We sell central vacuum systems under our own consumer brand. Customers want a robot that cleans daily and empties itself into the system they already have.

1. A laser-guided robot that vacuums and mops, with a base that charges it and empties it into the central vacuum. We need 20,000 kits a year, made under contract.
2. The robot's body is at most 390 mm across, passes under furniture 110 mm off the floor, and weighs at most 3.5 kg without water.
3. It cleans for 2 hours on a charge in normal use. Its own fan gives at least 2,000 Pa.
4. It holds at least 500 ml of dust and 400 ml (0.4 kg) of water. The owner can see both levels.
5. It sweeps at least 5 mm beyond its body on both sides.
6. It climbs 15° ramps and, when vacuuming, crosses 18 mm sills.
7. Base and parked robot take at most 580 mm out from the wall, 400 mm in width and 400 mm in height. The robot docks unaided when it arrives up to 12 mm off line.
8. Our wall inlet has a 36 mm bore, 25 mm deep, centred 280 mm above the floor; its plate stands 6 mm off the wall. It pulls up to 0.2 bar and starts when two low-voltage contacts close. Other inlets must keep their suction between emptyings.
9. Power comes from our 20 V, 1.5 A adapter with a 5.5 × 2.1 mm plug.
10. The owner clears the main brush without tools.
11. It meets IEC 60335-1 and 60335-2-2.
12. Aim for €170 a kit ex works.

The maker has presses for plastics, a toolroom, machining and assembly lines. Its suppliers cover sheet metal, castings, blow moulding, rubber, springs, textiles, extrusions, electronics, motors and batteries.

---

**What the numbers ask for**

At the mass limit, with a full tank, the robot weighs 3.9 kg, or 38 N. A 15° ramp then takes 38 × sin 15° = 9.8 N, which is 0.17 N m on each of two 70 mm wheels. Two hours at an average 33 W takes 66 Wh. The wall inlet's 0.2 bar loads every wall of the suction path with 20 kPa.

**Where the dust leaves**

A port in the robot's rear would let it back up to a small base. But the tank fills the rear, and a 30 × 44 mm duct through its 62 mm depth costs 82 ml. That leaves about 350 ml of water, which is too little. So the dust leaves through the floor, and the robot parks nose first on a tray with a duct underneath.

The duct is 54 mm wide and about 18 mm high under the port, some 980 mm². The spigot's 28 mm bore has 616 mm², so the duct is not the bottleneck. The duct's 2 mm cover spans 54 mm. At 20 kPa it bends to 0.02 × 54² / 8 ÷ (2² / 6) = 11 MPa, against a yield near 40 MPa for ABS.

A base with its own suction motor and bag would repeat what the house already has, and add to the price. A TPU flap closes the bin's 23 × 37 mm outlet. The robot's fan pulls it shut with about 2 N at full speed and 1.1 N in normal use; the central unit can pull it open with 17 N.

With the robot away, that port is an open hole in the central system. A bought gate valve on the spigot therefore closes between emptyings. Full suction presses its 34 mm square gate with at most 23 N, so at a friction coefficient of 0.3 the drive's 20 N faces 7 N.

**Finding the port**

The wheel tracks open into funnels with guide ribs. They catch a robot 14 mm off line and leave it about 2 mm. A flared silicone boot stands 10.6 mm above the deck and meets the robot's floor at 10 mm. It folds down as the robot passes. The charging leaves are 8 mm wide and the pads 16 mm, so they tolerate 4 mm.

The caster climbs a 12° lane, but the wheels meet rail ends at 28°. That takes at most 38 × sin 28° = 18 N, or 0.31 N m per wheel, and a friction coefficient of at least 0.53.

**Wheels that pull and drop**

A 370 motor gives 4.5 mN m at 4,700 rpm. Two spur stages of 46:12 and 50:12 reach 16:1 and 0.07 N m, which fails the ramp. A third stage of 44:12 makes 58.6:1. After losses each wheel has 0.2 N m rated at 80 rpm, or 0.29 m/s, and 0.6 N m peak.

At the peak, the last mesh carries 0.6 / 0.0176 = 34 N. With 5 mm of face, module 0.8 and a form factor of 0.3, the acetal pinion sees 28 MPa. Acetal runs against nylon in every mesh. The cases are glass-filled nylon, because they hold the bearing and the gear pins in line. A 688 ball bearing and a plain bore in the cover carry the wheel's shaft.

Each gear case is also the swing arm. It pivots on the motor's axis, 55.5 mm from the wheel, and drops 28 mm through 30°. Its spring presses the wheel down with an estimated 8 N, less than the weight on it, so the robot normally rides on the upper stop.

**Brushes and air**

A 385 motor drives the 40 mm roller through 6.3:1, at 1,200 rpm and 0.05 N m, or 2.5 N at the blade tips. The whole unit floats 5 mm. Bought gearmotors turn the side brushes at 150 rpm with 0.03 N m. The bought blower is rated at 2,300 Pa, and a grille with 4 mm slots guards its inlet while the bin is out.

The bin is a wedge with sides at 25°. The fan's gasket needs 1.7 mm of squeeze, which happens in the last 4 mm of travel (1.7 / sin 25°). Parallel sides would scrape it all the way in.

Dust lies in front and water behind. The pump and latch sit in a dry well, and a welded tongue runs round the water, broken only by a hose's grommet. Smoked clear ABS shows both levels.

**Energy and electronics**

Four 18650 cells would hold 37 Wh and last 1.1 hours. Eight give 14.4 V × 5.2 Ah = 75 Wh. Their door is flame-retardant ABS. So is the chassis, which forms the roof and walls of their bay: plain ABS costs less, but would feed a cell fire.

Scanner, blower, pump, battery, valve and sensors are bought. The turning scanner sits under a cap on three 7 mm posts, which hide about 29° of its view. A microswitch at each shoulder senses the bumper, which gives 4 mm back and 2.8 mm sideways.

**What 20,000 a year asks of the shapes**

Nearly all plastic parts are injection moulded, with walls near 2 mm and draft where faces are drawn. The roller core and blades are extruded, contacts are stamped, and foam and felt are cut on steel-rule dies. The exhaust holes all run sideways, so one slide forms them; radial holes would need several. The bin's side windows open toward its seam and need no slides.

**Leads, assembly and service**

Harnesses run over the chassis to sockets round the main board. The leads of laser, pump and key have loops, so they plug in with the shell held 100 mm up. Hooks under the roof keep the pump's lead off the laser's belt.

Wheel arms, brush unit, caster, bumper and bin are built aside. The chassis takes arms, brush unit, fan and boards from above, and the bumper from the front. The shell follows, with six screws from below, then battery, side brushes and mop.

For cleaning, the brush guard unsnaps with an estimated 25 N. The roller then tilts and draws out of its square drive. The caster's roller pulls out downward. Side brushes and battery need a screwdriver.

**Check against the brief**

1. Kind and volume: met; moulds, dies and bought units suit 20,000 a year.
2. Size: met, 350 mm across and 100 mm high. Mass: estimated at 3.1 kg, to be weighed.
3. Run time: met in normal use, for which the controller slows the blower from 30 W to 13 W. The other loads take 14.4 × 3.5 − 30 = 20 W, so the average is 33 W and a charge lasts 75 / 33 = 2.3 h; the average is to be tested. At full power, a steady 3.5 A, it lasts only 1.5 h. Two hours at 33 W leave 75 − 66 = 9 Wh, which buys 9 / 17 = 0.5 h of full suction for heavy dirt. Suction: met at full speed only, by the blower's 2,300 Pa rating; at 13 W it gives about 2,300 × (13 / 30)^(2/3) = 1,300 Pa. Whether normal use needs 2,000 Pa too is to be asked of the buyer; that takes a larger pack.
4. Capacity: dust met, about 600 ml; water to be measured, about 430 ml less 18 ml of air trapped above the filler's rim. Both are visible, the dust once the bin is out.
5. Side reach: met with new tufts, 100 + 84 − 175 = 9 mm. Tufts that have curled by 16 mm no longer reach past the body, a miss that stays open: they must be stiffer, so that they curl by at most 4 mm.
6. Ramp: to be tested; the slope alone takes 0.17 N m of the rated 0.2 N m, and the wet mop's drag on top may call on the 0.6 N m peak; if so for long, it needs a stronger motor. Sill: to be tested; the nose clears it at 21.5 mm, but at its edge each wheel needs up to 34 / 2 × 0.031 = 0.53 N m, near the peak, and deeper treads if it slips.
7. Space: met, 513 mm deep, 368 mm wide over the side brushes and 347 mm high. Docking: the funnels take 14 mm; grip on the 28° rail ends is to be tested, and without it they must flatten into the 67 mm of spare depth.
8. Inlet: met; the elbow enters by 25 mm, a relay closes the start line and the valve shuts between emptyings. Its tightness is to be tested.
9. Adapter: met, 16.8 × 1 = 17 W of its 30 W. Charging at about 1 A takes over five hours, and the contact pressure is to be tested.
10. Main brush: met, no tools.
11. Standards: to be tested.
12. Price: not costed; quotes must come before release. The base without a suction motor, the brushed motors and the moulds with few slides serve it.

Three points stay open. With a full tank the mop carries the tail; the wheels' remaining grip must be worked out. The wheel gear cases are not sealed and need a seal at the axle. The wheels have no brake except their shorted motors; if they creep on the ramp, one must be added.

design.py (build123d, millimetres) builds the pieces and their assembly, and ends with product, the parts list, where each made piece names the folder of its shop programs. Part 1 of 4:

FILE: design.py
"""Laser-guided vacuum and mop robot, parked on a base that empties it into a central vacuum system."""

import math

from build123d import *


# ---- Mouldings
WALL = 2
DRAFT = 0.6
PILOT, CLEAR, BOSS = 2.3, 3.2, 6  # for 2.9 thread-forming screws
SMALL_PILOT, SMALL_CLEAR, SMALL_BOSS = 1.75, 2.4, 4.8  # for 2.2 thread-forming screws
TOWER_BORE, LEAD_IN = 7.4, 0.3

# ---- Base, measured from the floor under the parked wheel axle
SLOPE, DECK = 3.5, 27
TRAY_TOE, TRAY_BACK, TRAY_HALF, TRAY_WALL, TRAY_LEAN = -199, 292, 151, 2.5, 5
RAIL_IN, RAIL_KNEE, RAIL_RISE, RAMP_TOP = 104, -168, 2, -112
TRACK_LONG, TRACK_PLAY, TRACK_FLARE = 115, 2, 12  # wheel tracks, and what their mouths are wider by
GUIDE_MOUTH, GUIDE_THROAT, GUIDE_END, GUIDE_HIGH = -58, -14, 16, 7  # ribs that steer the tyres into their cradles
PLINTH_FOOT, PLINTH_EDGE, PLINTH_TOP = 122, 156, 50
RECESS_HALF, RECESS_FROM, RECESS_BACK, RECESS_FLOOR = 72.5, 127.5, 244, 34.8
PORT_X, PORT_Y, PORT_LONG, PORT_WIDE = -60, -41, 30, 44
SEAL_WALL, SEAL_LIP, SEAL_FLARE, SEAL_TOP = 1.6, 0.5, 6, 10.6  # the robot's floor presses its lip down by 0.6
DUCT_FROM, DUCT_WIDE, DUCT_KNEE = -80, 54, 216
SPIGOT_X, SPIGOT_D, SPIGOT_TOP = 270, 32, 72  # 32 mm hose fitting
TRAY_RIBS_X, TRAY_RIBS_Y = (-130, -20, 60, 125, 200), (-116, 10, 62, 116)
VALVE_Z, VALVE_HIGH, VALVE_STROKE = SPIGOT_TOP + 0.5, 9, 31
TRAY_LEADS, LEAD_HOLE = ((215, 40), (272, 44)), 12  # the leads pass with their plugs on
TRIGGER_AT, TRIGGER_Z, TRIGGER_SIZE = (256, 108), 22, (62, 50)
TRIGGER_HOLES = ((-26, -20), (-26, 20), (26, -20), (26, 20))
INLET_Z, INLET_D, INLET_PLATE, INLET_DEEP = 280, 36, 6, 25  # wall inlet: height, bore, how far its plate stands off the wall, depth of its socket
COVER_BACK, COVER_HALF, COVER_TOP, COVER_R = 314, 75, 347, 16
STEM_FRONT, HEAD_FRONT, HEAD_FROM, CUT_LINES = 246, 223, 203, (49.4, 100, 150)
CLIP_FROM, CLIP_TO, CLIP_Y, CLIP_UP = 265, 282, 71, 4.3  # hooks that hold the cover down
STATION_FRONT, STATION_BACK, STATION_HALF, STATION_FOOT, STATION_TOP = 184, 242, 72, 42, 115
BAND_FROM, BAND_TO, BAND_END, BAND_R = 70, 102, 213, 3
STATION_TOWERS, STATION_TOWER_TOP = ((220, -57), (220, 57)), 100
BEACON_AT, BEACON_Z, BEACON_SIZE, BEACON_HOLES = (211, 0), 76, (38, 90), ((12, -24), (12, 24), (-6, -40), (-6, 40))
BEAM_X, BEAM_PITCH, BEAM_SLIT, BAFFLE_X = 6, 8, 1.8, 191  # emitters on the beacon board, and the mask in front of them
LEAF_T, LEAF_R, LEAF_WIDE, LEAF_TAIL, LEAF_SCREW, LEAF_Z = 0.8, 1.6, 8, 210, 198, 37
LEAF_LEGS, LEAF_BENDS = (17, 46.1, 7.9, 2, 6), (1.5, 40.5, -42, -42)

# ---- Robot's skin, measured from the deck under the wheel axle; X is forward
SKIN_R, STRIP_R, HEIGHT = 173.5, 175, 100
FLOOR_Z, FLOOR_R, HEM_Z, SEAM_Z, CREST_Z = 10, 152, 21, 66, 78.4
FLOOR_TOP = FLOOR_Z + WALL
ROOF_Z, ROOF_TOP, ROOF_FRONT_R = 74, 76.2, 156.7
DISC_R, DISC_TOP, DISC_PEGS = 152, 79, ((-60, -90), (-60, 90))
SHELL_END, BUMPER_END = -15, -8
TURRET_R, TURRET_RIM, TURRET_HOLE, TURRET_POST_R, TURRET_POSTS = 41.5, 8, 68, 38.5, (60, 180, 300)
TURRET_POST_WIDE, TURRET_POST_BLEND = 7, 3.5
KEY_X, KEY_LONG, KEY_WIDE = 101, 50, 16
VENT_D, VENT_FROM, VENT_STEP, VENT_COUNT, VENT_LOW, VENT_PITCH, VENT_ROWS = 2, 97.6, 2.2, 16, 31.5, 3.3, 7
BUMPER_Z, BUMPER_LIP_R, STRIP_TOP, STROKE, SWAY = 25, 164, 33, 4, 2.8
OVAL_ANGLE, OVAL_Z, OVAL_WIDE, OVAL_HIGH = -77, 50.5, 16, 25
VISOR_Z, VISOR_WIDE, VISOR_HIGH = 52, 130, 14

# ---- Chassis
NOSE_KNEE, NOSE_R, NOSE_Z = (164, 16), 169.5, 21.5  # a ramp that meets a 20 mm step
TOWERS, TOWER_TOP = ((82, -80.5), (82, 80.5), (-8, -153), (-8, 153), (-54, -153), (-54, 153)), 64
BUMPER_POSTS = ((139, -65), (139, 65))
EAR_END, EAR_IN, EAR_OUT, EAR_TOP = -19.5, 162.3, 166.8, 28.5  # the bumper's ears, which slide under ribs of the shell
BUMPER_SPRING_Y, BUMPER_SPRING_Z, BUMPER_SEAT, BUMPER_PAD = 48, 33, 138, 161
BUMP_ANGLE, BUMP_SWITCH_AT, BUMP_SWITCH_Z, SWITCH_PITCH, FINGER_R = 38, (147.3, -14.5), 33, 9.5, 158.6  # a switch at each shoulder
MAIN_SWITCH, MAIN_SWITCH_Z, MAIN_SWITCH_HOLE, MAIN_SWITCH_WELL, ROCKER_SWING = (124, 58), 16.5, (8.7, 13.7), (12, 17), 24  # for a KCD11 rocker switch
CELLS_X, CELLS_Y, CELLS_LONG, CELLS_BAY, CELLS_TOP = 84, -3, 132, (38.6, 142), 50
CELLS_SOCKET, CELLS_SOCKET_SIZE, CELLS_PLUG_Z, CELLS_PLUG_IN = (CELLS_X, 66.8), (12, 6), 42, 6
DOOR_SCREWS = ((55, -22), (55, 22), (113, -38), (113, 38))
PAD_X, PAD_Y, PAD_SIZE, PAD_T = 135, 35, 16, 0.4
FRONT_CLIFF, FRONT_CLIFF_Z, SIDE_CLIFF, SIDE_CLIFF_Z, CLIFF_EAR = (157.5, 19), 21.5, (24, 152), 19, 14  # the front pair looks down 31 ahead of the caster's roller
WALL_SENSOR, WALL_SENSOR_Z = (47, -149.5), 38
SPEAKER_AT = (-57, -117)
MAGNETS = ((-96, -74), (-96, 74))
MOP_PEGS, DRIP_X, SPOUT_Z = ((-120, -40), (-120, 40)), -126, 7.6
CASTER_X, CASTER_TRAIL, CASTER_R, CASTER_WELL_R, CASTER_ROOF, FORK_Z = 132, 6, 10, 21, 30, 4
SIDE_BRUSH_X, SIDE_BRUSH_Y, SIDE_BRUSH_EAR, SIDE_BRUSH_Z = 98, 100, 22, 24
HUB_R, HUB_Z, HUB_TOP, DISH_R, DISH_Z = 13, 9, 18, 20, 13.4  # the hubs lie in dishes of the floor, so that they pass over the tray's rails

# ---- Wheel modules; in the arm's own frame X runs from axle to motor and Z outboard
TRACK, WHEEL_R, WHEEL_WIDE, RIM_R, TREADS = 230, 35, 16, 30.5, 22
WHEEL_STAGES = ((0.8, 44, 12), (0.6, 50, 12), (0.5, 46, 12))  # module, wheel's teeth, pinion's teeth; from the axle back
PROFILE_SHIFT, GEAR_BORE = 0.3, 2.15
SECOND_X, FIRST_X, ARM = (sum(m * (a + b) / 2 for m, a, b in WHEEL_STAGES[:n]) for n in (1, 2, 3))
CASE_BACK, CASE_FLOOR, CASE_RIM, CASE_R, SLEEVE_D = 9.5, 11.5, 22.5, 20.7, 28.2
CASE_LUGS, GEAR_PINS = ((-22, 0), (33, -18.2), (33, 18.2)), ((SECOND_X, 0), (FIRST_X, 0))
SQUARE, DROP = 5.6, 30
HORN_TOP, HORN_HALF, SPRING_UP, SPRING_OUT, SPRING_POST = 36.5, 2.5, 33, 21, -16
WELL = (-39.5, 73.5, 103, 143)
HOOD_TOP, HOOD_SCREWS = 59, ((-22, 100.2), (76.3, 108), (-24, 145.8))
DROP_SWITCH, TRIP_PEG, TRIP_D, TRIP_END = (35.4, 112.6), (ARM + 5, 30), 3.6, 12  # the peg trips the switch at 25 mm of drop
PIN_LONG, PIN_FOOT = 18, 6.2

# ---- Main brush
ROLLER_X, ROLLER_R, ROLLER_HALF, TUNNEL_R, FLOAT = 2, 20, 80, 22, 5
HOUSING_Z, MOUTH_X, MOUTH_HALF, MOUTH_FROM, MOUTH_TO = 5.8, -32, 30, 27, 44
BRISTLE_R, SCRAPER_X, SKID_Y, SKID_X, GASKET = 20.7, -14, 30, 38, 6
FLOAT_POSTS, FLOAT_SLEEVE = ((47, -52), (47, 52), (-12, -96), (-30, 48)), 8
GUARD_HOOKS, GUARD_CATCH_Z, GUARD_FRONT = (-66, 66), 19, ROLLER_X + TUNNEL_R + 5.5
BRUSH_STAGES = ((0.8, 32, 16), (0.8, 38, 12))
BRUSH_IDLER, BRUSH_MOTOR = (sum(m * (a + b) / 2 for m, a, b in BRUSH_STAGES[:n]) for n in (1, 2))
BRUSH_TRAIN_ANGLE, BRUSH_CASE_Y, BRUSH_CASE_DEEP, IDLER_SEAT = 50, 84, 13, 6
BRUSH_LUGS = ((12.6, 23), (15.5, -22), (39, -16))
ROLLER_SOCKET, ROLLER_BEARING_Z, IDLER_STEP = 7.2, 0.8, 9.2

# ---- Bin and tank
BIN_FRONT, BIN_FRONT_HALF, BIN_TAPER = -36, 84, 25
BIN_Z, BIN_SEAM, BIN_TOP = FLOOR_TOP, 47, 65.7
BIN_RIBS = (18, 35)  # degrees from astern; they stiffen the tank's roof, and show through its wall
DIVIDER_X, DRY_WELL_X, DRY_WELL_HALF = -108, -120, 18
LATCH_HALF, LATCH_FROM, LATCH_TO, LATCH_X, LATCH_TRAVEL = 16.5, 38, 62, -159.6, 3.5
LATCH_SPRING_X, LATCH_SEAT_Z, HOOK_LONG, HOOK_TOP = -165.5, 24, 6.5, 68.8
FILTER_X, FILTER_WIDE, FILTER_FROM, FILTER_TO, FILTER_DEEP = -68.8, 62, 17, 61, 20
TONGUE, DIRECTOR = 1.2, 0.3  # heights in the welded seam
FLAP_SEAT, FLAP_T, FLAP_ROOT, FLAP_OPEN = BIN_Z + 2.2, 1.5, PORT_X - PORT_LONG / 2 + 1.5, 80
LID = (-98, -48, -56, 56)
FILLER_AT, PUMP_X, HOSE_X, CONTACT_X, CONTACTS = (-132, 58), -143, -133, -132, ((0, -4), (0, 4))
MOP_R, MOP_FRONT, MOP_HALF = 138, -88, 98
FAN_Z, FAN_R, FAN_GAP, FAN_EAR, FAN_ASIDE = 41, 27, 4.3, (31, 19), 9
FAN_INLET, FAN_BAR, FAN_SLOT = 30, 1.2, 4  # a grille keeps fingers off the impeller while the bin is out

# ---- Laser and boards
LIDAR_EARS, LIDAR_Z, LIDAR_MOTOR_Y = ((-31, -23), (-31, 23), (31, -23), (31, 23)), 64, -52
LIDAR_OPTICS = (-128, -72, -172)  # laser, lens and index window
BOARD_T = 1.6
MAIN_AT, MAIN_Z, MAIN_SIZE = (92, 0), 57, (92, 128)
MAIN_HOLES = ((-22, -48), (-22, 48), (8, -48), (8, 48), (30, -12), (30, 12))
KEY_BOARD_Z, KEY_BOARD_SIZE, KEY_HOLES = 69.4, (56, 40), ((0, -15), (0, 15))
IR_AT, IR_Z, IR_SIZE, IR_HOLES = (150, 0), 46, (18, 84), ((-2, -7), (-2, 7))
IR_RECEIVER, SCREEN_LUG = (4.3, 5.2), 1.6
LEAD_HOOKS, LEAD_Z = ((-102, -8, -30), (-76, -26, -35), (-50, -44, -33), (-14, -66, -19), (14, -66, 4)), 72  # x, y and heading of the pump's lead under the roof

ZH, PH, XH, VH = 1.5, 2, 2.5, 3.96  # pitches of the JST sockets; the VH sockets lie flat, and take their plugs from the board's edge
MAIN_SOCKETS = {  # x, y and angle on the main board, pins, pitch
    "battery": (4, 55, 180, 3, VH), "switch": (16, 55, 180, 2, VH), "pads": (41, 38, 90, 2, XH), "roller": (-41, 37, 90, 2, XH), "fan": (-41, 23, 90, 4, XH),
    "laser": (-41, 0, 90, 5, PH), "pump": (-41, -20, 90, 2, PH), "speaker": (-41, -33, 90, 2, ZH), "key": (5, -30, 0, 6, PH),
    "infrared": (41, 0, 90, 5, PH), "wall": (4, -58, 0, 3, PH),
    **{f"{hand} {name}": (x, side * y, *rest) for hand, side in (("right", -1), ("left", 1)) for name, (x, y, *rest) in {
        "wheel": (-35, 58, 0, 6, PH), "drop": (-22, 58, 0, 2, ZH), "side cliff": (-13, 58, 0, 3, PH),
        "brush": (25, 58, 0, 2, PH), "front cliff": (34, 58, 0, 3, PH), "bump": (41, 23, 90, 2, ZH)}.items()}}
KEY_SOCKET, IR_SOCKET, BEACON_SOCKETS, TRIGGER_SOCKETS = (18, -14), (-4.5, 18), ((13, 38), (13, -38), (12, 0)), ((-24, -6), (-8, -19), (-17, -19))

# ---- Standard motors: can, length, boss, shaft, distance and size of the screws
MOTOR_370, MOTOR_385 = (24.4, 30.8, 6.4, 2, 17, 3), (27.7, 38, 10, 2.3, 16, 2.5)
SHAFT_FLAT = 0.4

SIDES = (-1, 1)  # right, left
SUBTRACT, INTERSECT = Mode.SUBTRACT, Mode.INTERSECT


def sin(degrees):
    return math.sin(math.radians(degrees))


def cos(degrees):
    return math.cos(math.radians(degrees))


def tan(degrees):
    return math.tan(math.radians(degrees))


def polar(radius, angle, centre=(0, 0)):
    return (centre[0] + radius * cos(angle), centre[1] + radius * sin(angle))


def shifted(points, by):
    return [(x + by[0], y + by[1]) for x, y in points]


def deck(x):
    """Height of the sloping deck that the robot stands on."""
    return DECK + x * tan(SLOPE)


def bay_half(x):
    """Half width of the wedge-shaped bin."""
    return BIN_FRONT_HALF + (BIN_FRONT - x) * tan(BIN_TAPER)


PARKED = Location((0, 0, DECK), (0, -SLOPE, 0))
ARM_FRAME = {side: Location((0, side * TRACK / 2, WHEEL_R), (-90 * side, 0, 0)) for side in SIDES}
BRUSH_FRAME = Pos(ROLLER_X, BRUSH_CASE_Y, ROLLER_R) * Rot(-90, 0, 0) * Rot(0, 0, -BRUSH_TRAIN_ANGLE)
FILTER_FRAME = Location((FILTER_X, bay_half(FILTER_X), 0), (0, 0, 90 - BIN_TAPER))
FAN_FRAME = FILTER_FRAME * Pos(0, FAN_ASIDE)
FAN_POSTS = [tuple((FAN_FRAME * Pos(FAN_EAR[0], side * FAN_EAR[1])).position)[:2] for side in SIDES]
SIDE_BRUSH_POSTS = [polar(way * SIDE_BRUSH_EAR, -45 * side, (SIDE_BRUSH_X, side * SIDE_BRUSH_Y)) for side in SIDES for way in SIDES]
BUMP_FRAME = {side: Rot(0, 0, side * BUMP_ANGLE) * Pos(BUMP_SWITCH_AT[0], side * BUMP_SWITCH_AT[1]) for side in SIDES}
BUMP_SWITCH_POSTS = [tuple((BUMP_FRAME[side] * Pos(0, way * SWITCH_PITCH / 2)).position)[:2] for side in SIDES for way in SIDES]
FRONT_CLIFFS = [Location((FRONT_CLIFF[0], side * FRONT_CLIFF[1]), 90 - 90 * side) for side in SIDES]
SIDE_CLIFFS = [Location((SIDE_CLIFF[0], side * SIDE_CLIFF[1]), 90) for side in SIDES]
FRONT_CLIFF_POSTS, SIDE_CLIFF_POSTS = ([tuple((at * Pos(0, CLIFF_EAR)).position)[:2] for at in pair] for pair in (FRONT_CLIFFS, SIDE_CLIFFS))
ALONG_Y = Plane((0, 0, 0), (1, 0, 0), (0, -1, 0))  # sketch in (x, z), depth toward -y
ALONG_X = Plane.YZ  # sketch in (y, z), depth toward +x


# ---- Sketches and features
def outline(points, r=0):
    """A polygon; r is one corner radius, or one for each corner."""
    turn = sum(a[0] * b[1] - a[1] * b[0] for a, b in zip(points, [*points[1:], points[0]]))
    radii = list(r) if isinstance(r, (tuple, list)) else [r] * len(points)
    with BuildSketch() as sketch:
        Polygon(*(points if turn > 0 else points[::-1]), align=None)
        for point, radius in zip(points, radii):
            if radius:
                fillet(sketch.vertices().sort_by_distance(point)[0], radius)
    return sketch.sketch


def rect(x0, x1, y0, y1, r=0):
    return outline([(x0, y0), (x1, y0), (x1, y1), (x0, y1)], r)


def plate(centre, long, wide, r=0):
    return rect(centre[0] - long / 2, centre[0] + long / 2, centre[1] - wide / 2, centre[1] + wide / 2, r)


def discs(places, d):
    with BuildSketch() as sketch:
        with Locations(*places):
            Circle(d / 2)
    return sketch.sketch


def disc(d, at=(0, 0)):
    return discs([at], d)


def slot(centre, long, wide, angle=0):
    with BuildSketch() as sketch:
        with Locations(centre):
            SlotOverall(long, wide, rotation=angle)
    return sketch.sketch


def flatted(d, play=0):
    """A motor's shaft with its flat."""
    return disc(d + play) - rect(d / 2 - SHAFT_FLAT + play / 2, d, -d, d)


def hull(r0, distance, r1):
    """Two circles on the X axis and the tangents between them."""
    angle = math.degrees(math.acos((r0 - r1) / distance))
    far = (distance, 0)
    with BuildSketch() as sketch:
        with BuildLine():
            ThreePointArc(polar(r0, angle), (-r0, 0), polar(r0, -angle))
            Line(polar(r0, -angle), polar(r1, -angle, far))
            ThreePointArc(polar(r1, -angle, far), (distance + r1, 0), polar(r1, angle, far))
            Line(polar(r1, angle, far), polar(r0, angle))
        make_face()
    return sketch.sketch


def section(points):
    """A closed outline of straights; an entry of two points is an arc through the first to the second."""
    here, edges = points[0], []
    for step in [*points[1:], points[0]]:
        if isinstance(step[0], tuple):
            edges.append(Edge.make_three_point_arc(here, *step))
            here = step[1]
        elif step != here:
            edges.append(Edge.make_line(here, step))
            here = step
    face = Face(Wire(edges))
    return Sketch([face if face.normal_at().Z > 0 else -face])


def prism(sketches, z0, z1, lean=DRAFT, on=Plane.XY):
    """Each face of the sketches extruded from z0, where it has its size, to z1; its sides lean in by the draft angle."""
    way, solids = Vector(0, 0, z1 - z0), []
    for sketch in sketches if isinstance(sketches, list) else [sketches]:
        for face in sketch.faces():
            solid = Solid.extrude(Pos(0, 0, z0) * face, way)
            if lean:
                sides = [f for f in solid.faces() if abs(f.normal_at().Z) < 0.5]
                solid = solid.draft(sides, Plane((0, 0, z0), z_dir=way), lean)
            solids.append(on.location * solid)
    return solids


def pad(sketches, z0, z1, lean=DRAFT, on=Plane.XY):
    add(prism(sketches, z0, z1, lean, on))


def pocket(sketches, z0, z1, lean=DRAFT, on=Plane.XY):
    add(prism(sketches, z0, z1, lean, on), mode=SUBTRACT)


def trim(sketch, z0, z1, lean=DRAFT, on=Plane.XY):
    add(prism(sketch, z0, z1, lean, on), mode=INTERSECT)


def holes(places, d, z0, z1, on=Plane.XY):
    pocket(discs(places, d), z0, z1, 0, on)


def pilots(places, mouth, floor, d=PILOT):
    """Cored holes for thread-forming screws, with a lead-in, six diameters deep at most."""
    way, deep = math.copysign(1, floor - mouth), min(abs(floor - mouth), 6 * d)
    hole = turned([(0, 0), (d / 2 + LEAD_IN, 0), (d / 2, way * LEAD_IN), (d / 2 - deep * tan(DRAFT), way * deep), (0, way * deep)])
    add([Pos(x, y, mouth) * hole for x, y in places], mode=SUBTRACT)


def turned(profile):
    """A section in (radius, z), revolved about Z."""
    with BuildPart() as part:
        revolve(Plane.XZ * (section(profile) if isinstance(profile, list) else profile), Axis.Z)
    return part.part.solid()


def bosses(places, z0, z1, d=BOSS):
    """Posts that are d across at their tip, z1."""
    pad(discs(places, d), z1, z0, -DRAFT)


def towers(places, z0, z1):
    """Hollow posts in which a screw's head sits, reached from z0."""
    bosses(places, z0, z1, TOWER_BORE + 3)
    pocket(discs(places, TOWER_BORE - 0.8), z1 - math.copysign(WALL, z1 - z0), z0 - math.copysign(3, z1 - z0), -DRAFT)
    holes(places, CLEAR, z0, z1)


def gear(module, teeth, pinion=False):
    """Involute teeth, 20 degrees, with 0.16 module of backlash in the pair. A wheel has a tooth on X, a pinion a gap."""
    shift = PROFILE_SHIFT if pinion else -PROFILE_SHIFT
    pitch_r = module * teeth / 2
    base_r, tip_r, root_r = pitch_r * cos(20), pitch_r + module * (1 + shift), pitch_r - module * (1.25 - shift)

    def half(r):
        pressure = math.acos(min(base_r / r, 1))
        return math.degrees((math.pi / 2 + 2 * shift * tan(20) - 0.08) / teeth + tan(20) - math.radians(20) - math.tan(pressure) + pressure)

    low_r = max(base_r, root_r)
    mid_r, points = (low_r + tip_r) / 2, []
    for k in range(teeth):
        at = (k + 0.5 * pinion) * 360 / teeth
        points += [polar(r, at - half(low_r)) for r in sorted({root_r, low_r})]
        points += [(polar(mid_r, at - half(mid_r)), polar(tip_r, at - half(tip_r))), polar(tip_r, at + half(tip_r))]
        points += [(polar(mid_r, at + half(mid_r)), polar(low_r, at + half(low_r))), polar(root_r, at + half(low_r))]
    return section(points)


def bent_strip(legs, bends, thickness, radius):
    """Side view of a strip that starts along +X with its underside on the axis: straight legs, and bends that fold up if positive."""
    here, heading, under, over = (0, 0), 0, [(0, 0)], [(0, thickness)]
    for leg, bend in zip(legs, [*bends, 0]):
        here = polar(leg, heading, here)
        under.append(here)
        over.append(polar(thickness, heading + 90, here))
        if bend:
            reach = radius + thickness if bend > 0 else -radius
            centre = polar(reach, heading + 90, here)
            for side, r in ((under, reach), (over, reach - thickness)):
                side.append(tuple(polar(r, heading - 90 + bend * share, centre) for share in (0.5, 1)))
            here, heading = under[-1][1], heading + bend
    with BuildSketch() as sketch:
        with BuildLine():
            for side in (under, over):
                for a, b in zip(side, side[1:]):
                    start = a[1] if isinstance(a[0], tuple) else a
                    ThreePointArc(start, *b) if isinstance(b[0], tuple) else Line(start, b)
            Line(under[0], over[0])
            Line(under[-1], over[-1])
        make_face()
    return sketch.sketch


def mirrored(piece):
    with BuildPart() as part:
        add(piece.mirror(Plane.XZ))
    return part.part


# ---- Emptying base
def track_edge(grow):
    """The outer edge of the left wheel track, from its mouth to its cradle."""
    y = TRACK / 2 + WHEEL_WIDE / 2 + TRACK_PLAY + grow
    return [(GUIDE_MOUTH, y + TRACK_FLARE), (GUIDE_THROAT, y), (GUIDE_END, y)]


def wheel_tracks(grow):
    # Funnels that sink into the rails, open toward the lane, and end in cradles of the tyre's radius
    down = grow * cos(SLOPE)
    centre, r, edge = (0, WHEEL_R), WHEEL_R + down, track_edge(grow)
    side = section([(-1.2 * TRACK_LONG, 1.2 * RAIL_RISE - down), (GUIDE_THROAT, -down), (0, -down), (polar(r, -70, centre), polar(r, -50, centre)), (-1.2 * TRACK_LONG, 12)])
    trough = PARKED * prism(side, -TRAY_HALF, TRAY_HALF, 0, ALONG_Y)[0]
    plan = [(-200, RAIL_IN - 5), (-200, edge[0][1]), *edge[:2], (60, edge[1][1]), (60, RAIL_IN - 5)]
    return [trough & lane for lane in prism([outline([(x, way * y) for x, y in plan]) for way in SIDES], DECK - 12, 60, -0.6)]


def wheel_guides():
    # They take a robot that arrives up to 14 off line, and leave it 2
    plan = track_edge(0.5) + track_edge(0.5 + TRAY_WALL)[::-1]
    side = outline([(GUIDE_MOUTH - 1, 1), (GUIDE_MOUTH - 1, RAIL_RISE + 1), (GUIDE_MOUTH + 14, GUIDE_HIGH), (GUIDE_END + 1, GUIDE_HIGH), (GUIDE_END + 1, 1)])
    height = PARKED * prism(side, -TRAY_HALF, TRAY_HALF, 0, ALONG_Y)[0]
    return [height & rib for rib in prism([outline([(x, way * y) for x, y in plan]) for way in SIDES], DECK - 5, DECK + 12, 1)]


def tray_body(inset):
    """The tray as a solid, or with an inset the room under its skin."""
    low, half, toe, back = -12, TRAY_HALF + 1 - inset, TRAY_TOE - 22 + inset, TRAY_BACK + 1 - inset
    rail = lambda x: (x, deck(x) + RAIL_RISE - inset)
    seat = lambda x: (x, deck(x) - inset)
    side = [(toe, low), (toe, -9 - inset), rail(RAIL_KNEE + inset / 3), rail(PLINTH_FOOT), (PLINTH_EDGE + inset / 3, PLINTH_TOP - inset), (back + 9, PLINTH_TOP - inset), (back + 9, low)]
    ramp = [(TRAY_TOE - 1, 1 - inset), seat(RAMP_TOP), seat(RECESS_FROM), (back, RECESS_FLOOR - inset), (back, 90), (TRAY_TOE - 1, 90)]
    lane = [(TRAY_TOE - 4, -RAIL_IN + 1 - inset), (PLINTH_FOOT - 14 + inset, -RAIL_IN + 1 - inset), (PLINTH_FOOT - 14 + inset, -RECESS_HALF + 1 - inset), (RECESS_BACK + inset, -RECESS_HALF + 1 - inset)]
    with BuildPart() as part:
        pad(outline(side, (0, 0, 40 - inset, 25 + inset, 25 - inset, 0, 0)), -half - 5, half + 5, 0, ALONG_Y)
        trim(rect(toe - 9, back, -half, half, (0, 13 - inset, 13 - inset, 0)), low, 60, TRAY_LEAN)
        if not inset:
            upper = [e for e in part.edges() if e.bounding_box().min.Z > DECK]
            fillet([e for e in upper if abs(e.center().Y) > half - 16 or e.center().X > back - 16], 3.5)
        add(prism(outline(ramp, (0, 120 - inset, 0, 0, 0, 0)), -half, half, 0, ALONG_Y)[0] & prism(outline(lane + [(x, -y) for x, y in lane[::-1]], (0, 0, 0, 3 + inset, 3 + inset, 0, 0, 0)), low, 60, -2)[0], mode=SUBTRACT)
        add(wheel_tracks(inset), mode=SUBTRACT)
        trim(rect(TRAY_TOE, back + 9, -half - 9, half + 9), -inset, 60, 0)
    return part.part


def duct_plan(grow):
    """From the port forward, and at 45 degrees across to the spigot on the centre line."""
    half = DUCT_WIDE / 2 + grow
    bank = lambda side: [(DUCT_FROM - grow, PORT_Y + side * half), (DUCT_KNEE - side * half * tan(22.5), PORT_Y + side * half), (DUCT_KNEE - PORT_Y - side * half * tan(22.5), side * half), (TRAY_BACK + 5, side * half)]
    return outline(bank(-1) + bank(1)[::-1], (6 + grow, 0, 0, 0, 0, 0, 0, 6 + grow))


def tray_room():
    # The hollow underside, parted by ribs and by the walls of the suction duct
    with BuildPart() as ribs:
        pad([rect(x - 0.6, x + 0.6, -TRAY_HALF, TRAY_HALF) for x in TRAY_RIBS_X], 0.5, 52, -0.5)
        pad([rect(TRAY_RIBS_X[0], TRAY_RIBS_X[-1], y - 0.6, y + 0.6) for y in TRAY_RIBS_Y], 0.5, 52, -0.5)
        pocket(duct_plan(0.8), 0, 53, 0)
        pad(duct_plan(1.6), TRAY_WALL, 52, -0.5)
        pocket(duct_plan(0), TRAY_WALL, 53, 0.5)
        pocket(duct_plan(2.5), TRAY_WALL, 0, 0)
        bosses(shifted(TRIGGER_HOLES, TRIGGER_AT), 52, TRIGGER_Z + BOARD_T)
    with BuildPart() as part:
        add(tray_body(TRAY_WALL))
        add(ribs.part, mode=SUBTRACT)
    return part.part


def port_plan(grow):
    return plate((PORT_X, PORT_Y), PORT_LONG + 2 * grow, PORT_WIDE + 2 * grow, 4 + grow)


def make_tray():
    with BuildPart() as part:
        add(tray_body(0))
        add(tray_room(), mode=SUBTRACT)
        add(wheel_guides())
        pad(disc(SPIGOT_D - 0.4, (SPIGOT_X, 0)), SPIGOT_TOP, PLINTH_TOP - 1, -DRAFT)
        for side in SIDES:  # hooks for the inlet cover, each over a window
            at = lambda out, up: (side * (CLIP_Y + out), PLINTH_TOP + up)
            pocket(rect(CLIP_FROM - 0.2, CLIP_TO + 0.2, side * CLIP_Y, side * (CLIP_Y + 1.1)), PLINTH_TOP - 3, PLINTH_TOP + 1, 0)
            hook = outline([at(-1.8, -1), at(0, -1), at(-0.05, CLIP_UP - 0.3), at(0.85, CLIP_UP + 0.6), at(0.85, CLIP_UP + 1), at(-0.4, CLIP_UP + 3.7), at(-1.65, CLIP_UP + 3.7)])
            add(prism(hook, CLIP_FROM - 1, CLIP_TO + 1, 0, ALONG_X)[0] & prism(rect(CLIP_FROM, CLIP_TO, -90, 90), PLINTH_TOP - 1, 60)[0])
        pocket(disc(SPIGOT_D - 4, (SPIGOT_X, 0)), PLINTH_TOP - 5, SPIGOT_TOP + 1)
        pocket(port_plan(SEAL_WALL), -4, 1, 0, Plane(PARKED))
        holes(TRAY_LEADS, LEAD_HOLE, RECESS_FLOOR - 4, PLINTH_TOP + 1)
        pilots(shifted(TRIGGER_HOLES, TRIGGER_AT), TRIGGER_Z + BOARD_T, PLINTH_TOP - TRAY_WALL)
        pocket(rect(TRAY_BACK - 7.5, TRAY_BACK + 2, TRIGGER_AT[1] - 7, TRIGGER_AT[1] + 7), -1, TRIGGER_Z + 2, 2)  # for the 5.5 x 2.1 plug
    return part.part


def make_duct_cover():
    with BuildPart() as part:
        pad(duct_plan(1.6), 0.5, TRAY_WALL, 0)
        pad(duct_plan(-0.2) - duct_plan(-1.4), TRAY_WALL, TRAY_WALL + 2, 0)
        trim(rect(TRAY_TOE, TRAY_BACK - TRAY_WALL, -TRAY_HALF, TRAY_HALF), 0, 10, TRAY_LEAN)
    return part.part


def make_port_seal():
    # A soft boot, buttoned into the deck. Its flared lip thins to a feather edge and folds down under the passing robot, and suction draws it against the robot's flat floor
    outside, inside = (math.degrees(math.atan2(flare, SEAL_TOP)) for flare in (SEAL_FLARE, SEAL_FLARE + SEAL_WALL - SEAL_LIP))
    under = -TRAY_WALL
    with BuildPart() as part:
        pad(port_plan(SEAL_WALL), 0, SEAL_TOP, -outside)
        pad(port_plan(SEAL_WALL), under, 0, 0)
        pad(port_plan(SEAL_WALL + 1.8), under - 1, under, 0)
        pocket(port_plan(0), 0, SEAL_TOP, -inside)
        pocket(port_plan(0), under - 1, 0, 0)
    return part.part


def cover_body(inset):
    """Head and stem of the inlet cover, drawn toward the open back."""
    half, back = COVER_HALF - inset, COVER_BACK + inset
    half += inset * tan(DRAFT)
    with BuildPart() as head:
        pad(rect(-half, half, HEAD_FROM + inset, COVER_TOP - inset, COVER_R + 2 - inset), back, HEAD_FRONT + inset, on=ALONG_X)
        fillet(head.faces().sort_by(Axis.X)[0].edges(), COVER_R - inset)
    with BuildPart() as part:
        pad(rect(-half, half, -10, HEAD_FROM + 50), back, STEM_FRONT + inset, on=ALONG_X)
        fillet(part.faces().sort_by(Axis.X)[0].edges().sort_by(SortBy.LENGTH)[-2:], COVER_R - inset)
        add(head.part)
    return part.part


def make_inlet_cover():
    with BuildPart() as part:
        add(cover_body(0))
        add(cover_body(2.4), mode=SUBTRACT)
        lean = (COVER_BACK - STEM_FRONT + 5) * tan(DRAFT)
        deep, half = 0.6, COVER_HALF - 0.6
        kept = outline([(COVER_BACK + 5, -half), (STEM_FRONT + deep, -half + lean), (STEM_FRONT + deep, half - lean), (COVER_BACK + 5, half)], (0, COVER_R - deep, COVER_R - deep, 0))
        for z in CUT_LINES:  # where the fitter shortens it
            pocket(rect(STEM_FRONT - 5, COVER_BACK + 2, -90, 90) - kept, z - 0.6, z + 0.6, 0)
            rib = z + 0.6 + CLIP_UP  # the hooks catch over these at any length
            pad([rect(side * CLIP_Y, side * (CLIP_Y + 2), rib - 2, rib) for side in SIDES], CLIP_FROM - 8, CLIP_TO + 4, 0.5, ALONG_X)
        step = [(COVER_BACK + 1, 0), (TRAY_BACK + 0.5, 0), (TRAY_BACK + 0.5 - PLINTH_TOP * tan(TRAY_LEAN), PLINTH_TOP), (STEM_FRONT - 1, PLINTH_TOP)]  # behind the plinth its sides reach the floor
        pocket(outline(step + [(STEM_FRONT - 1, -20), (COVER_BACK + 1, -20)]), -90, 90, 0, ALONG_Y)
    return part.part


HOSE_FROM, HOSE_TO = round(VALVE_Z + VALVE_HIGH + 2), INLET_Z - 24


def make_hose():
    cuff, r = 26, SPIGOT_D / 2 - 0.85
    ribs = [point for z in range(HOSE_FROM + cuff + 2, HOSE_TO - cuff - 10, 12) for point in ((r + 1, z), (r + 2.6, z + 6))]
    with BuildPart() as part:
        add(turned([(r, HOSE_FROM), (r + 2.6, HOSE_FROM), (r + 2.6, HOSE_FROM + cuff), *ribs, (r + 1, HOSE_TO - cuff - 2), (r + 2.6, HOSE_TO - cuff), (r + 2.6, HOSE_TO), (r, HOSE_TO)]))
    return part.part


def make_inlet_elbow():  # its nose wedges in the socket of a 36 mm wall inlet, with the activator against the inlet's plate
    bend, face = 22, COVER_BACK - INLET_PLATE - SPIGOT_X
    with BuildPart() as part:
        with BuildLine(Plane.XZ) as path:
            FilletPolyline((0, HOSE_TO - 22), (0, INLET_Z), (face + INLET_DEEP, INLET_Z), radius=bend)
        sweep(Pos(0, 0, HOSE_TO - 22) * (disc(SPIGOT_D) - disc(SPIGOT_D - 4)), path.line)
        pad(disc(INLET_D + 0.6, (0, INLET_Z)) - disc(SPIGOT_D - 2, (0, INLET_Z)), face - 12, face + INLET_DEEP, DRAFT, ALONG_X)
        pad(plate((0, INLET_Z + 20), 14, 10, 2), face - 10, face, 0, ALONG_X)  # activator
    return part.part


def make_valve_body():  # it keeps the central system tight between emptyings
    top, end = VALVE_Z + VALVE_HIGH, -VALVE_STROKE - 22
    with BuildPart() as part:
        pad(disc(SPIGOT_D + 4.4), PLINTH_TOP, VALVE_Z, 0)
        pad(rect(-19.5, 19.5, end, 20, 6), VALVE_Z, top, 0)
        pad(disc(SPIGOT_D), top, top + 22, 0)
        pad(plate((0, end + 14), 24, 24, 4), top, top + 36, 0)  # motor and return spring
        pad(plate((0, end + 14), 8, 5), top + 36, top + 41, 0)  # keyed socket
        pocket(disc(SPIGOT_D - 0.3), VALVE_Z, PLINTH_TOP, -DRAFT)
        holes([(0, 0)], SPIGOT_D - 4, VALVE_Z, top + 22)
        pocket(rect(-17.1, 17.1, -17 - VALVE_STROKE, 17, 3), VALVE_Z + 3.45, VALVE_Z + 5.55, 0)
    return part.part


def make_valve_gate():
    with BuildPart() as part:
        pad(rect(-17, 17, -17, 17, 3), VALVE_Z + 3.5, VALVE_Z + 5.5, 0)
    return part.part


# ---- Charging station
def station_body(inset):
    front, back, half = STATION_FRONT + inset, STATION_BACK - inset, STATION_HALF - inset
    with BuildPart() as part:
        pad(rect(front, back, -half, half, (22 - inset, 9.5 - inset, 9.5 - inset, 22 - inset)), STATION_FOOT, STATION_TOP - inset, 2)
        fillet(part.faces().sort_by(Axis.Z)[-1].edges(), 6 - inset)
    return part.part


def band_opening():
    return prism(outline([(BAND_END, BAND_FROM), (BAND_END - 0.4, BAND_TO), (STATION_FRONT - 20, BAND_TO + 0.6), (STATION_FRONT - 20, BAND_FROM - 0.6)], (BAND_R, BAND_R, 0, 0)), -90, 90, 0, ALONG_Y)


def beam_baffle(side):
    # A wall between the middle emitter and its neighbour, and half of the mask, which ends on the neighbour's axis
    wall, rear = BEAM_PITCH / 2, BEACON_AT[0] + BEAM_X
    points = [(BAFFLE_X, BEAM_SLIT / 2), (BAFFLE_X + 1, BEAM_SLIT / 2), (BAFFLE_X + 1, wall - 0.5), (rear, wall - 0.5), (rear, wall + 0.5), (BAFFLE_X + 1, wall + 0.5), (BAFFLE_X + 1, BEAM_PITCH), (BAFFLE_X, BEAM_PITCH)]
    return outline([(x, side * y) for x, y in points])


def make_station_case():
    with BuildPart() as part:
        add(station_body(0))
        add(station_body(WALL), mode=SUBTRACT)
        add(band_opening(), mode=SUBTRACT)
        bosses(STATION_TOWERS, STATION_TOP - 1, STATION_TOWER_TOP)
        pad([beam_baffle(side) for side in SIDES], BEACON_Z + BOARD_T + 0.5, STATION_TOP - 1, -0.5)
        pad(rect(BAFFLE_X, BAFFLE_X + 1, -BEAM_SLIT, BEAM_SLIT), BEACON_Z + 12, STATION_TOP - 1, -0.5)  # closes the slit above the emitters
        pilots(STATION_TOWERS, STATION_TOWER_TOP, STATION_TOP - WALL)
        lamp = plate((211, -44), 8, 25)
        pocket(lamp - plate((211, -44), 6.8, 23.8), STATION_TOP - 0.3, STATION_TOP + 1, 0)  # outline of the charge lamp
    return part.part


def make_station_window():
    with BuildPart() as part:
        add(station_body(0))
        add(station_body(WALL), mode=SUBTRACT)
        add(band_opening(), mode=INTERSECT)
    return part.part


def station_plan(inset):
    """The foot plate, with a prong on each side of the caster."""
    tip, root, half = RECESS_FROM + 0.3 + inset, 152 + inset, STATION_HALF - inset
    side = [(root, -PAD_Y + 9 - inset), (tip, -PAD_Y + 9 - inset), (tip, -PAD_Y - 9 + inset), (root, -PAD_Y - 9 + inset), (root, -half), (STATION_BACK - inset, -half)]
    radii = [2 + inset, 4 - inset, 4 - inset, 2 + inset, 10 - inset, 9.5 - inset]
    return outline(side + [(x, -y) for x, y in side[::-1]], radii + radii[::-1])


def make_station_base():
    leaves = [(LEAF_SCREW, side * PAD_Y) for side in SIDES]
    with BuildPart() as part:
        pad(station_plan(0), RECESS_FLOOR, STATION_FOOT)
        pocket(station_plan(1.6), RECESS_FLOOR, STATION_FOOT - WALL)
        bosses(shifted(BEACON_HOLES, BEACON_AT), STATION_FOOT - 1, BEACON_Z)
        bosses(leaves, STATION_FOOT - 1, STATION_FOOT + 2.5, SMALL_BOSS)
        bosses(leaves, STATION_FOOT - 1, LEAF_Z + LEAF_T, SMALL_BOSS)
        towers(STATION_TOWERS, STATION_FOOT - 1, STATION_TOWER_TOP)
        pilots(shifted(BEACON_HOLES, BEACON_AT), BEACON_Z, STATION_FOOT)
        holes(leaves, SMALL_PILOT, LEAF_Z, STATION_FOOT + 3)
        pocket([rect(RECESS_FROM + 2.2, 156, side * PAD_Y - 4.6, side * PAD_Y + 4.6) for side in SIDES], STATION_FOOT - 3, STATION_FOOT + 1, 0)
        holes([(216, side * 41) for side in SIDES], LEAD_HOLE, STATION_FOOT - 3, STATION_FOOT + 1)  # leads
    return part.part


def make_dock_contact():
    with BuildPart() as part:
        pad(bent_strip(LEAF_LEGS, LEAF_BENDS, LEAF_T, LEAF_R), -LEAF_WIDE / 2, LEAF_WIDE / 2, 0, ALONG_Y)
        holes([(LEAF_TAIL - LEAF_SCREW, 0)], SMALL_CLEAR, -1, 1)
        holes([(3, 0)], 1.5, -1, 1)  # solder eye
    return part.part


# ---- Robot's skin
def rim_arc(inset):
    """The shoulder from the seam up to the crest, as (radius, z) steps."""
    return [(SKIN_R - inset, SEAM_Z), ((170.6 - 0.9 * inset, 72.6 - 0.5 * inset), (164 - 0.4 * inset, CREST_Z - inset))]


def bay_plan(grow):
    """The wedge that the bin slides into, open to the rear."""
    front, rear, out = BIN_FRONT + grow, -190, grow / cos(BIN_TAPER)
    return outline([(front, -bay_half(front) - out), (front, bay_half(front) + out), (rear, bay_half(rear) + out), (rear, -bay_half(rear) - out)])


def shell_room():
    """The room inside the skirts."""
    return turned([(0, HEM_Z - 5), (SKIN_R - 1.85, HEM_Z - 5), (SKIN_R - 2.3, SEAM_Z), (0, SEAM_Z)])


def vent_holes(side):
    """Staggered rows, all along Y, so that one slide forms them."""
    places = [(SKIN_R * cos(VENT_FROM + VENT_STEP * (k + row % 2 / 2)), VENT_LOW + row * VENT_PITCH) for row in range(VENT_ROWS) for k in range(VENT_COUNT)]
    return prism(discs(places, VENT_D), -side * 118, -side * 180, 0, ALONG_Y)


LIDAR_POSTS = [polar(TURRET_POST_R, angle) for angle in TURRET_POSTS]
KEY_POSTS = shifted(KEY_HOLES, (KEY_X, 0))
KEY_SPOTS = [(KEY_X + side * (KEY_LONG - KEY_WIDE) / 2, 0) for side in SIDES]


def lead_hook():
    # It holds the pump's lead above the bin and off the laser's belt; the wires snap in over its lip
    foot, lip = LEAD_Z - 2, ROOF_Z - 1.1
    side = [(3.1, ROOF_Z), (3, foot), (-2.9, foot), (-2.9, lip), (-1.8, lip), (-1.7, foot + 1.2), (1.7, foot + 1.2), (1.8, ROOF_Z)]
    return prism(outline(side), -2, 2, 0, ALONG_X)[0]


def make_upper_shell():
    hooks = [Location((x, y), heading) for x, y, heading in LEAD_HOOKS]
    with BuildPart() as skirts:
        add(turned([(SKIN_R - 1.9, HEM_Z), (SKIN_R - 0.6, HEM_Z), (SKIN_R - 0.2, SEAM_Z), (SKIN_R - 2.3, SEAM_Z)]))
        trim(rect(-200, SHELL_END, -200, 200), SEAM_Z, HEM_Z - 1)
        pocket(bay_plan(0.3), SEAM_Z + 1, HEM_Z - 1, -0.5)
    with BuildPart() as ribs:  # over the bumper's ears, and behind the latch's catch
        pad([rect(EAR_END + 1.5, EAR_END + 3.4, side * (EAR_IN - SWAY), side * SKIN_R) for side in SIDES], CREST_Z, EAR_TOP + 0.3, 0.5)
        pad([rect(-SKIN_R, LATCH_X - 1, side * 11 - 0.6, side * 11 + 0.6) for side in SIDES], CREST_Z, SEAM_Z + 0.6, 0.5)
        add(turned([(DISC_R, HEM_Z), (SKIN_R - 1, HEM_Z), *rim_arc(1), (DISC_R, ROOF_Z + 1)]), mode=INTERSECT)
    with BuildPart() as part:
        add(turned([(DISC_R + 0.3, ROOF_Z), (162, ROOF_Z + 1.6), ((167.9, 72), (SKIN_R - 2.3, SEAM_Z)), *rim_arc(0), (160, CREST_Z), (DISC_R + 0.4, ROOF_TOP + 1.2), (DISC_R + 0.3, ROOF_TOP)]))
        trim(rect(-200, SHELL_END, -200, 200), SEAM_Z, 90)
        pad(disc(2 * ROOF_FRONT_R), ROOF_Z, ROOF_TOP, 0)
        add(skirts.part)
        add(ribs.part)
        bosses(TOWERS, ROOF_TOP - 0.1, TOWER_TOP)
        bosses(LIDAR_EARS, ROOF_Z + 1, LIDAR_Z + WALL)
        bosses(KEY_POSTS, ROOF_Z + 1, KEY_BOARD_Z + BOARD_T, SMALL_BOSS)
        pad([rect(-140, -45, side * 64 - 0.7, side * 64 + 0.7) for side in SIDES], ROOF_Z + 1, SEAM_Z)  # guides over the bin
        pad(rect(LATCH_X - 2.2, LATCH_X - 0.2, -12, 12), ROOF_Z + 2.5, SEAM_Z + 0.2)  # the latch's catch
        add([at * lead_hook() for at in hooks])
        pocket([at * rect(-2, 2, -2.9, 1.8) for at in hooks], ROOF_Z, ROOF_TOP, -3)  # the mould reaches each hook through a window
        pilots(TOWERS, TOWER_TOP, ROOF_Z)
        pilots(LIDAR_EARS, LIDAR_Z + WALL, ROOF_Z + 0.5)
        pilots(KEY_POSTS, KEY_BOARD_Z + BOARD_T, ROOF_TOP + 1, SMALL_PILOT)
        holes([(0, 0)], TURRET_HOLE, ROOF_Z - 1, ROOF_TOP + 1)
        holes(LIDAR_POSTS, SMALL_CLEAR, ROOF_Z - 1, ROOF_TOP + 1)
        holes(DISC_PEGS, 3.1, ROOF_Z - 1, ROOF_TOP + 1)
        pocket(slot((KEY_X, 0), KEY_LONG + 0.4, KEY_WIDE + 0.4), ROOF_Z - 1, ROOF_TOP + 1, 0)
        add(vent_holes(1), mode=SUBTRACT)  # the fan's exhaust
        add((Part(vent_holes(-1)) - prism(disc(2 * SKIN_R - 2), HEM_Z, SEAM_Z, 0)[0]).solids(), mode=SUBTRACT)  # blind on the right
    return part.part


def make_top_disc():
    with BuildPart() as part:
        pad(disc(2 * DISC_R), ROOF_TOP, DISC_TOP, 2)
        fillet(part.faces().sort_by(Axis.Z)[-1].edges(), 1.2)
        holes([(0, 0)], 2 * TURRET_R + 5, DISC_TOP - 1, DISC_TOP)
        holes([(0, 0)], TURRET_HOLE, ROOF_TOP, DISC_TOP)
        holes(LIDAR_POSTS, SMALL_BOSS + 0.4, ROOF_TOP, DISC_TOP)
        pocket(slot((KEY_X, 0), KEY_LONG + 0.4, KEY_WIDE + 0.4), ROOF_TOP, DISC_TOP, 0)
        pocket(slot((KEY_X, 0), KEY_LONG + 0.4, KEY_WIDE + 0.4), DISC_TOP - 0.8, DISC_TOP, -55)  # bevel round the key
        pad(discs(DISC_PEGS, 2.9), ROOF_TOP, ROOF_Z, 0)
    return part.part


def make_turret_cap():
    rim, half, blend = HEIGHT - TURRET_RIM, TURRET_POST_WIDE / 2, TURRET_POST_BLEND
    flank = [(half - 0.8, DISC_TOP - 1), (half, rim), (half + 2 * blend, rim), (half + 2 * blend, rim + 1)]
    face = outline(flank + [(-y, z) for y, z in flank[::-1]], (0, blend, 0, 0, 0, 0, blend, 0))
    post = prism(face, 30, 50, 0, ALONG_X)[0] & turned([(TURRET_R - 1.6, DISC_TOP - 1), (TURRET_R - 0.2, DISC_TOP - 1), (TURRET_R, rim), (TURRET_R - 1, rim + 1), (TURRET_R - 1.8, rim)])  # curved outside, blended into the rim
    with BuildPart() as part:
        add(turned([(0, HEIGHT), (TURRET_R - 1.2, HEIGHT), (TURRET_R - 0.15, HEIGHT - 1), (TURRET_R, rim), (TURRET_R - 1.8, rim), (TURRET_R - 2, HEIGHT - WALL), (0, HEIGHT - WALL)]))
        bosses(LIDAR_POSTS, HEIGHT - 1.5, ROOF_TOP, SMALL_BOSS)
        add([Rot(0, 0, angle) * post for angle in TURRET_POSTS])
        pilots(LIDAR_POSTS, ROOF_TOP, HEIGHT - WALL, SMALL_PILOT)
    return part.part


def make_key():
    """A light guide over two touch springs."""
    foot = KEY_BOARD_Z + BOARD_T
    with BuildPart() as part:
        pad(slot((KEY_X, 0), KEY_LONG + 4, KEY_WIDE + 4), foot, ROOF_Z, 0)
        pad(slot((KEY_X, 0), KEY_LONG, KEY_WIDE), ROOF_Z, DISC_TOP, 1)
        pocket(slot((KEY_X, 0), KEY_LONG - 3.4, KEY_WIDE - 3.4), foot, DISC_TOP - WALL, 1)
        holes(KEY_SPOTS, 9, DISC_TOP - 0.3, DISC_TOP)
    return part.part


def band_ring(out, within):
    """The bumper's wall, from `within` inside its inner face to `out` outside its outer face."""
    return turned([(SKIN_R - 2.3 - within, STRIP_TOP + 1), (SKIN_R + 0.3 + out, STRIP_TOP + 1), (SKIN_R + out, SEAM_Z), (SKIN_R - 2 - within, SEAM_Z)])


def bumper_room():
    return turned([(0, STRIP_TOP + 1), (SKIN_R - 2.3, STRIP_TOP + 1), (SKIN_R - 2, SEAM_Z), (0, SEAM_Z)])


def oval_plan(grow):
    return slot((SKIN_R * cos(OVAL_ANGLE), OVAL_Z), OVAL_HIGH + 2 * grow, OVAL_WIDE + 2 * grow, 90)


def visor_plan(grow):
    return slot((0, VISOR_Z), VISOR_WIDE + 2 * grow, VISOR_HIGH + 2 * grow)

def bumper_window():
    """The play of a post in its tongue: straight back, or back and to either side. The springs draw the post into the point, which centres the bumper."""
    with BuildSketch() as sketch:
        add(outline([(0, 0), (SWAY, -SWAY), (STROKE, 0), (SWAY, SWAY)]))
        offset(amount=BOSS / 2 + 0.2)
    return sketch.sketch


def make_bumper():
    lip = BUMPER_Z + WALL
    with BuildPart() as part:
        add(turned([(BUMPER_LIP_R, BUMPER_Z), (STRIP_R, BUMPER_Z), (STRIP_R - 0.1, STRIP_TOP), (SKIN_R + 0.3, STRIP_TOP + 1), (SKIN_R, SEAM_Z), (SKIN_R - 2, SEAM_Z), (SKIN_R - 2.3, STRIP_TOP + 1), (SKIN_R - 2.37, lip), (BUMPER_LIP_R, lip)]))
        trim(rect(BUMPER_END, 200, -200, 200), BUMPER_Z, 90)
        strip = turned([(SKIN_R + 0.4, BUMPER_Z), (STRIP_R + 1, BUMPER_Z), (STRIP_R + 1, STRIP_TOP + 1), (SKIN_R + 0.3, STRIP_TOP + 1)])
        add(strip & prism(rect(-20, BUMPER_END + 8, -200, 200), 40, 20)[0], mode=SUBTRACT)  # the rubbing strip stops short of the ends
        pad([rect(x - 6.5, STRIP_R, y - 8.5, y + 8.5, (4, 0, 0, 4)) & disc(2 * BUMPER_LIP_R + 8) for x, y in BUMPER_POSTS], BUMPER_Z, lip, 0)  # tongues
        pocket([Pos(at) * bumper_window() for at in BUMPER_POSTS], BUMPER_Z, lip, 0)
        ear = [(EAR_END, EAR_IN), (0, EAR_IN), (0, SKIN_R - 1.8), (BUMPER_END + 0.2, SKIN_R - 1.8), (BUMPER_END + 0.2, EAR_OUT), (EAR_END, EAR_OUT)]
        for side in SIDES:  # ears, spring seats and switch fingers
            pad(outline([(x, side * y) for x, y in ear]), BUMPER_Z, EAR_TOP)
            y = side * BUMPER_SPRING_Y
            pad(rect(BUMPER_PAD - 5, BUMPER_PAD + 2, y - 5, y + 5), BUMPER_Z, lip, 0)
            pad(rect(BUMPER_PAD - 0.06, BUMPER_PAD + 1.6, y - 5, y + 5), lip, BUMPER_SPRING_Z + 4)
            pad([rect(BUMPER_PAD - 4, BUMPER_PAD + 1, y + way * 4.1 - 0.8, y + way * 4.1 + 0.8) for way in SIDES], lip, BUMPER_SPRING_Z + 3)
            pad(rect(BUMPER_PAD - 4, BUMPER_PAD + 1, y - 0.8, y + 0.8), lip, BUMPER_SPRING_Z - 3.1)
            pad(Rot(0, 0, side * BUMP_ANGLE) * rect(FINGER_R - 0.2, BUMPER_LIP_R + 2, -1.5, 1.5), BUMPER_Z, lip, 0)
            pad(Rot(0, 0, side * BUMP_ANGLE) * rect(FINGER_R, SKIN_R - 1.5, -0.8, 0.8), lip, BUMP_SWITCH_Z + 6)
        pocket(visor_plan(0), 140, 180, 0, ALONG_X)
        pocket(oval_plan(0), 160, 180, 0, ALONG_Y)
    return part.part


def make_bumper_cap():
    under = CREST_Z - WALL
    with BuildPart() as part:
        add(turned([*rim_arc(0), (ROOF_FRONT_R + 0.3, CREST_Z), (ROOF_FRONT_R + 0.3, under), (163.2, under), ((167.4, 72.2), (SKIN_R - 3.2, SEAM_Z + 0.5)), (SKIN_R - 3.2, SEAM_Z - 1.2), (SKIN_R - 2.1, SEAM_Z - 1.2), (SKIN_R - 2.1, SEAM_Z)]))
        trim(rect(BUMPER_END + 0.4, 200, -200, 200), SEAM_Z - 2, 90)
    return part.part


def window(plan):
    """A dark pane, flush outside, with a flange that is welded to the bumper's inner face."""
    with BuildPart() as flange:
        add(band_ring(0, 1))
        add(band_ring(1, 0), mode=SUBTRACT)
        trim(plan(1.6), 140, 180, 0, ALONG_X)
    with BuildPart() as part:
        add(band_ring(0, 0.5))
        trim(plan(-0.1), 140, 180, 0, ALONG_X)
        add(flange.part)
    return part.part


def make_wall_window():
    return window(oval_plan)


def make_front_window():
    return window(visor_plan)


# ---- Chassis and what it carries
def well_plan(side, inset):
    x0, x1, y0, y1 = WELL
    return plate(((x0 + x1) / 2, side * (y0 + y1) / 2), x1 - x0 - 2 * inset, y1 - y0 - 2 * inset, 4 - inset)


def pivot_seats(side):
    """Round seats for the arm's sleeve and for its pin, half in the chassis and half in the hood."""
    on = Plane(ARM_FRAME[side])
    return prism(disc(SLEEVE_D + 0.25, (ARM, 0)), CASE_BACK, -13, DRAFT, on) + prism(disc(4.2, (ARM, 0)), CASE_RIM, 30, 0, on)


def chassis_pan(inset):
    """The dished floor: out to the skirts at the rear, and up a ramp to a low wall under the bumper at the front."""
    z, r = FLOOR_Z + inset, FLOOR_R - inset / 4
    hem, nose = HEM_Z - 0.2 + inset, BUMPER_Z + inset
    with BuildPart() as front:
        knee = (NOSE_KNEE[0] - 0.6 * inset, NOSE_KNEE[1] + 0.85 * inset)
        add(turned([(0, z), (r, z), knee, (NOSE_R - inset - 0.15 * bool(inset), NOSE_Z + 0.35 * inset), (NOSE_R - inset - 0.15 * (not inset), nose), (0, nose)]))
        trim(rect(SHELL_END - 6 * inset, 200, -200, 200), 0, 40, 0)
    with BuildPart() as part:
        add(turned([(0, z), (r, z), (SKIN_R - 0.6 - inset, 19 + 0.55 * inset), (SKIN_R - 0.6 - inset, hem), (0, hem)]))
        trim(rect(-200, SHELL_END - inset + 0.01, -200, 200), 0, 40, 0)
        add(front.part)
    return part.part
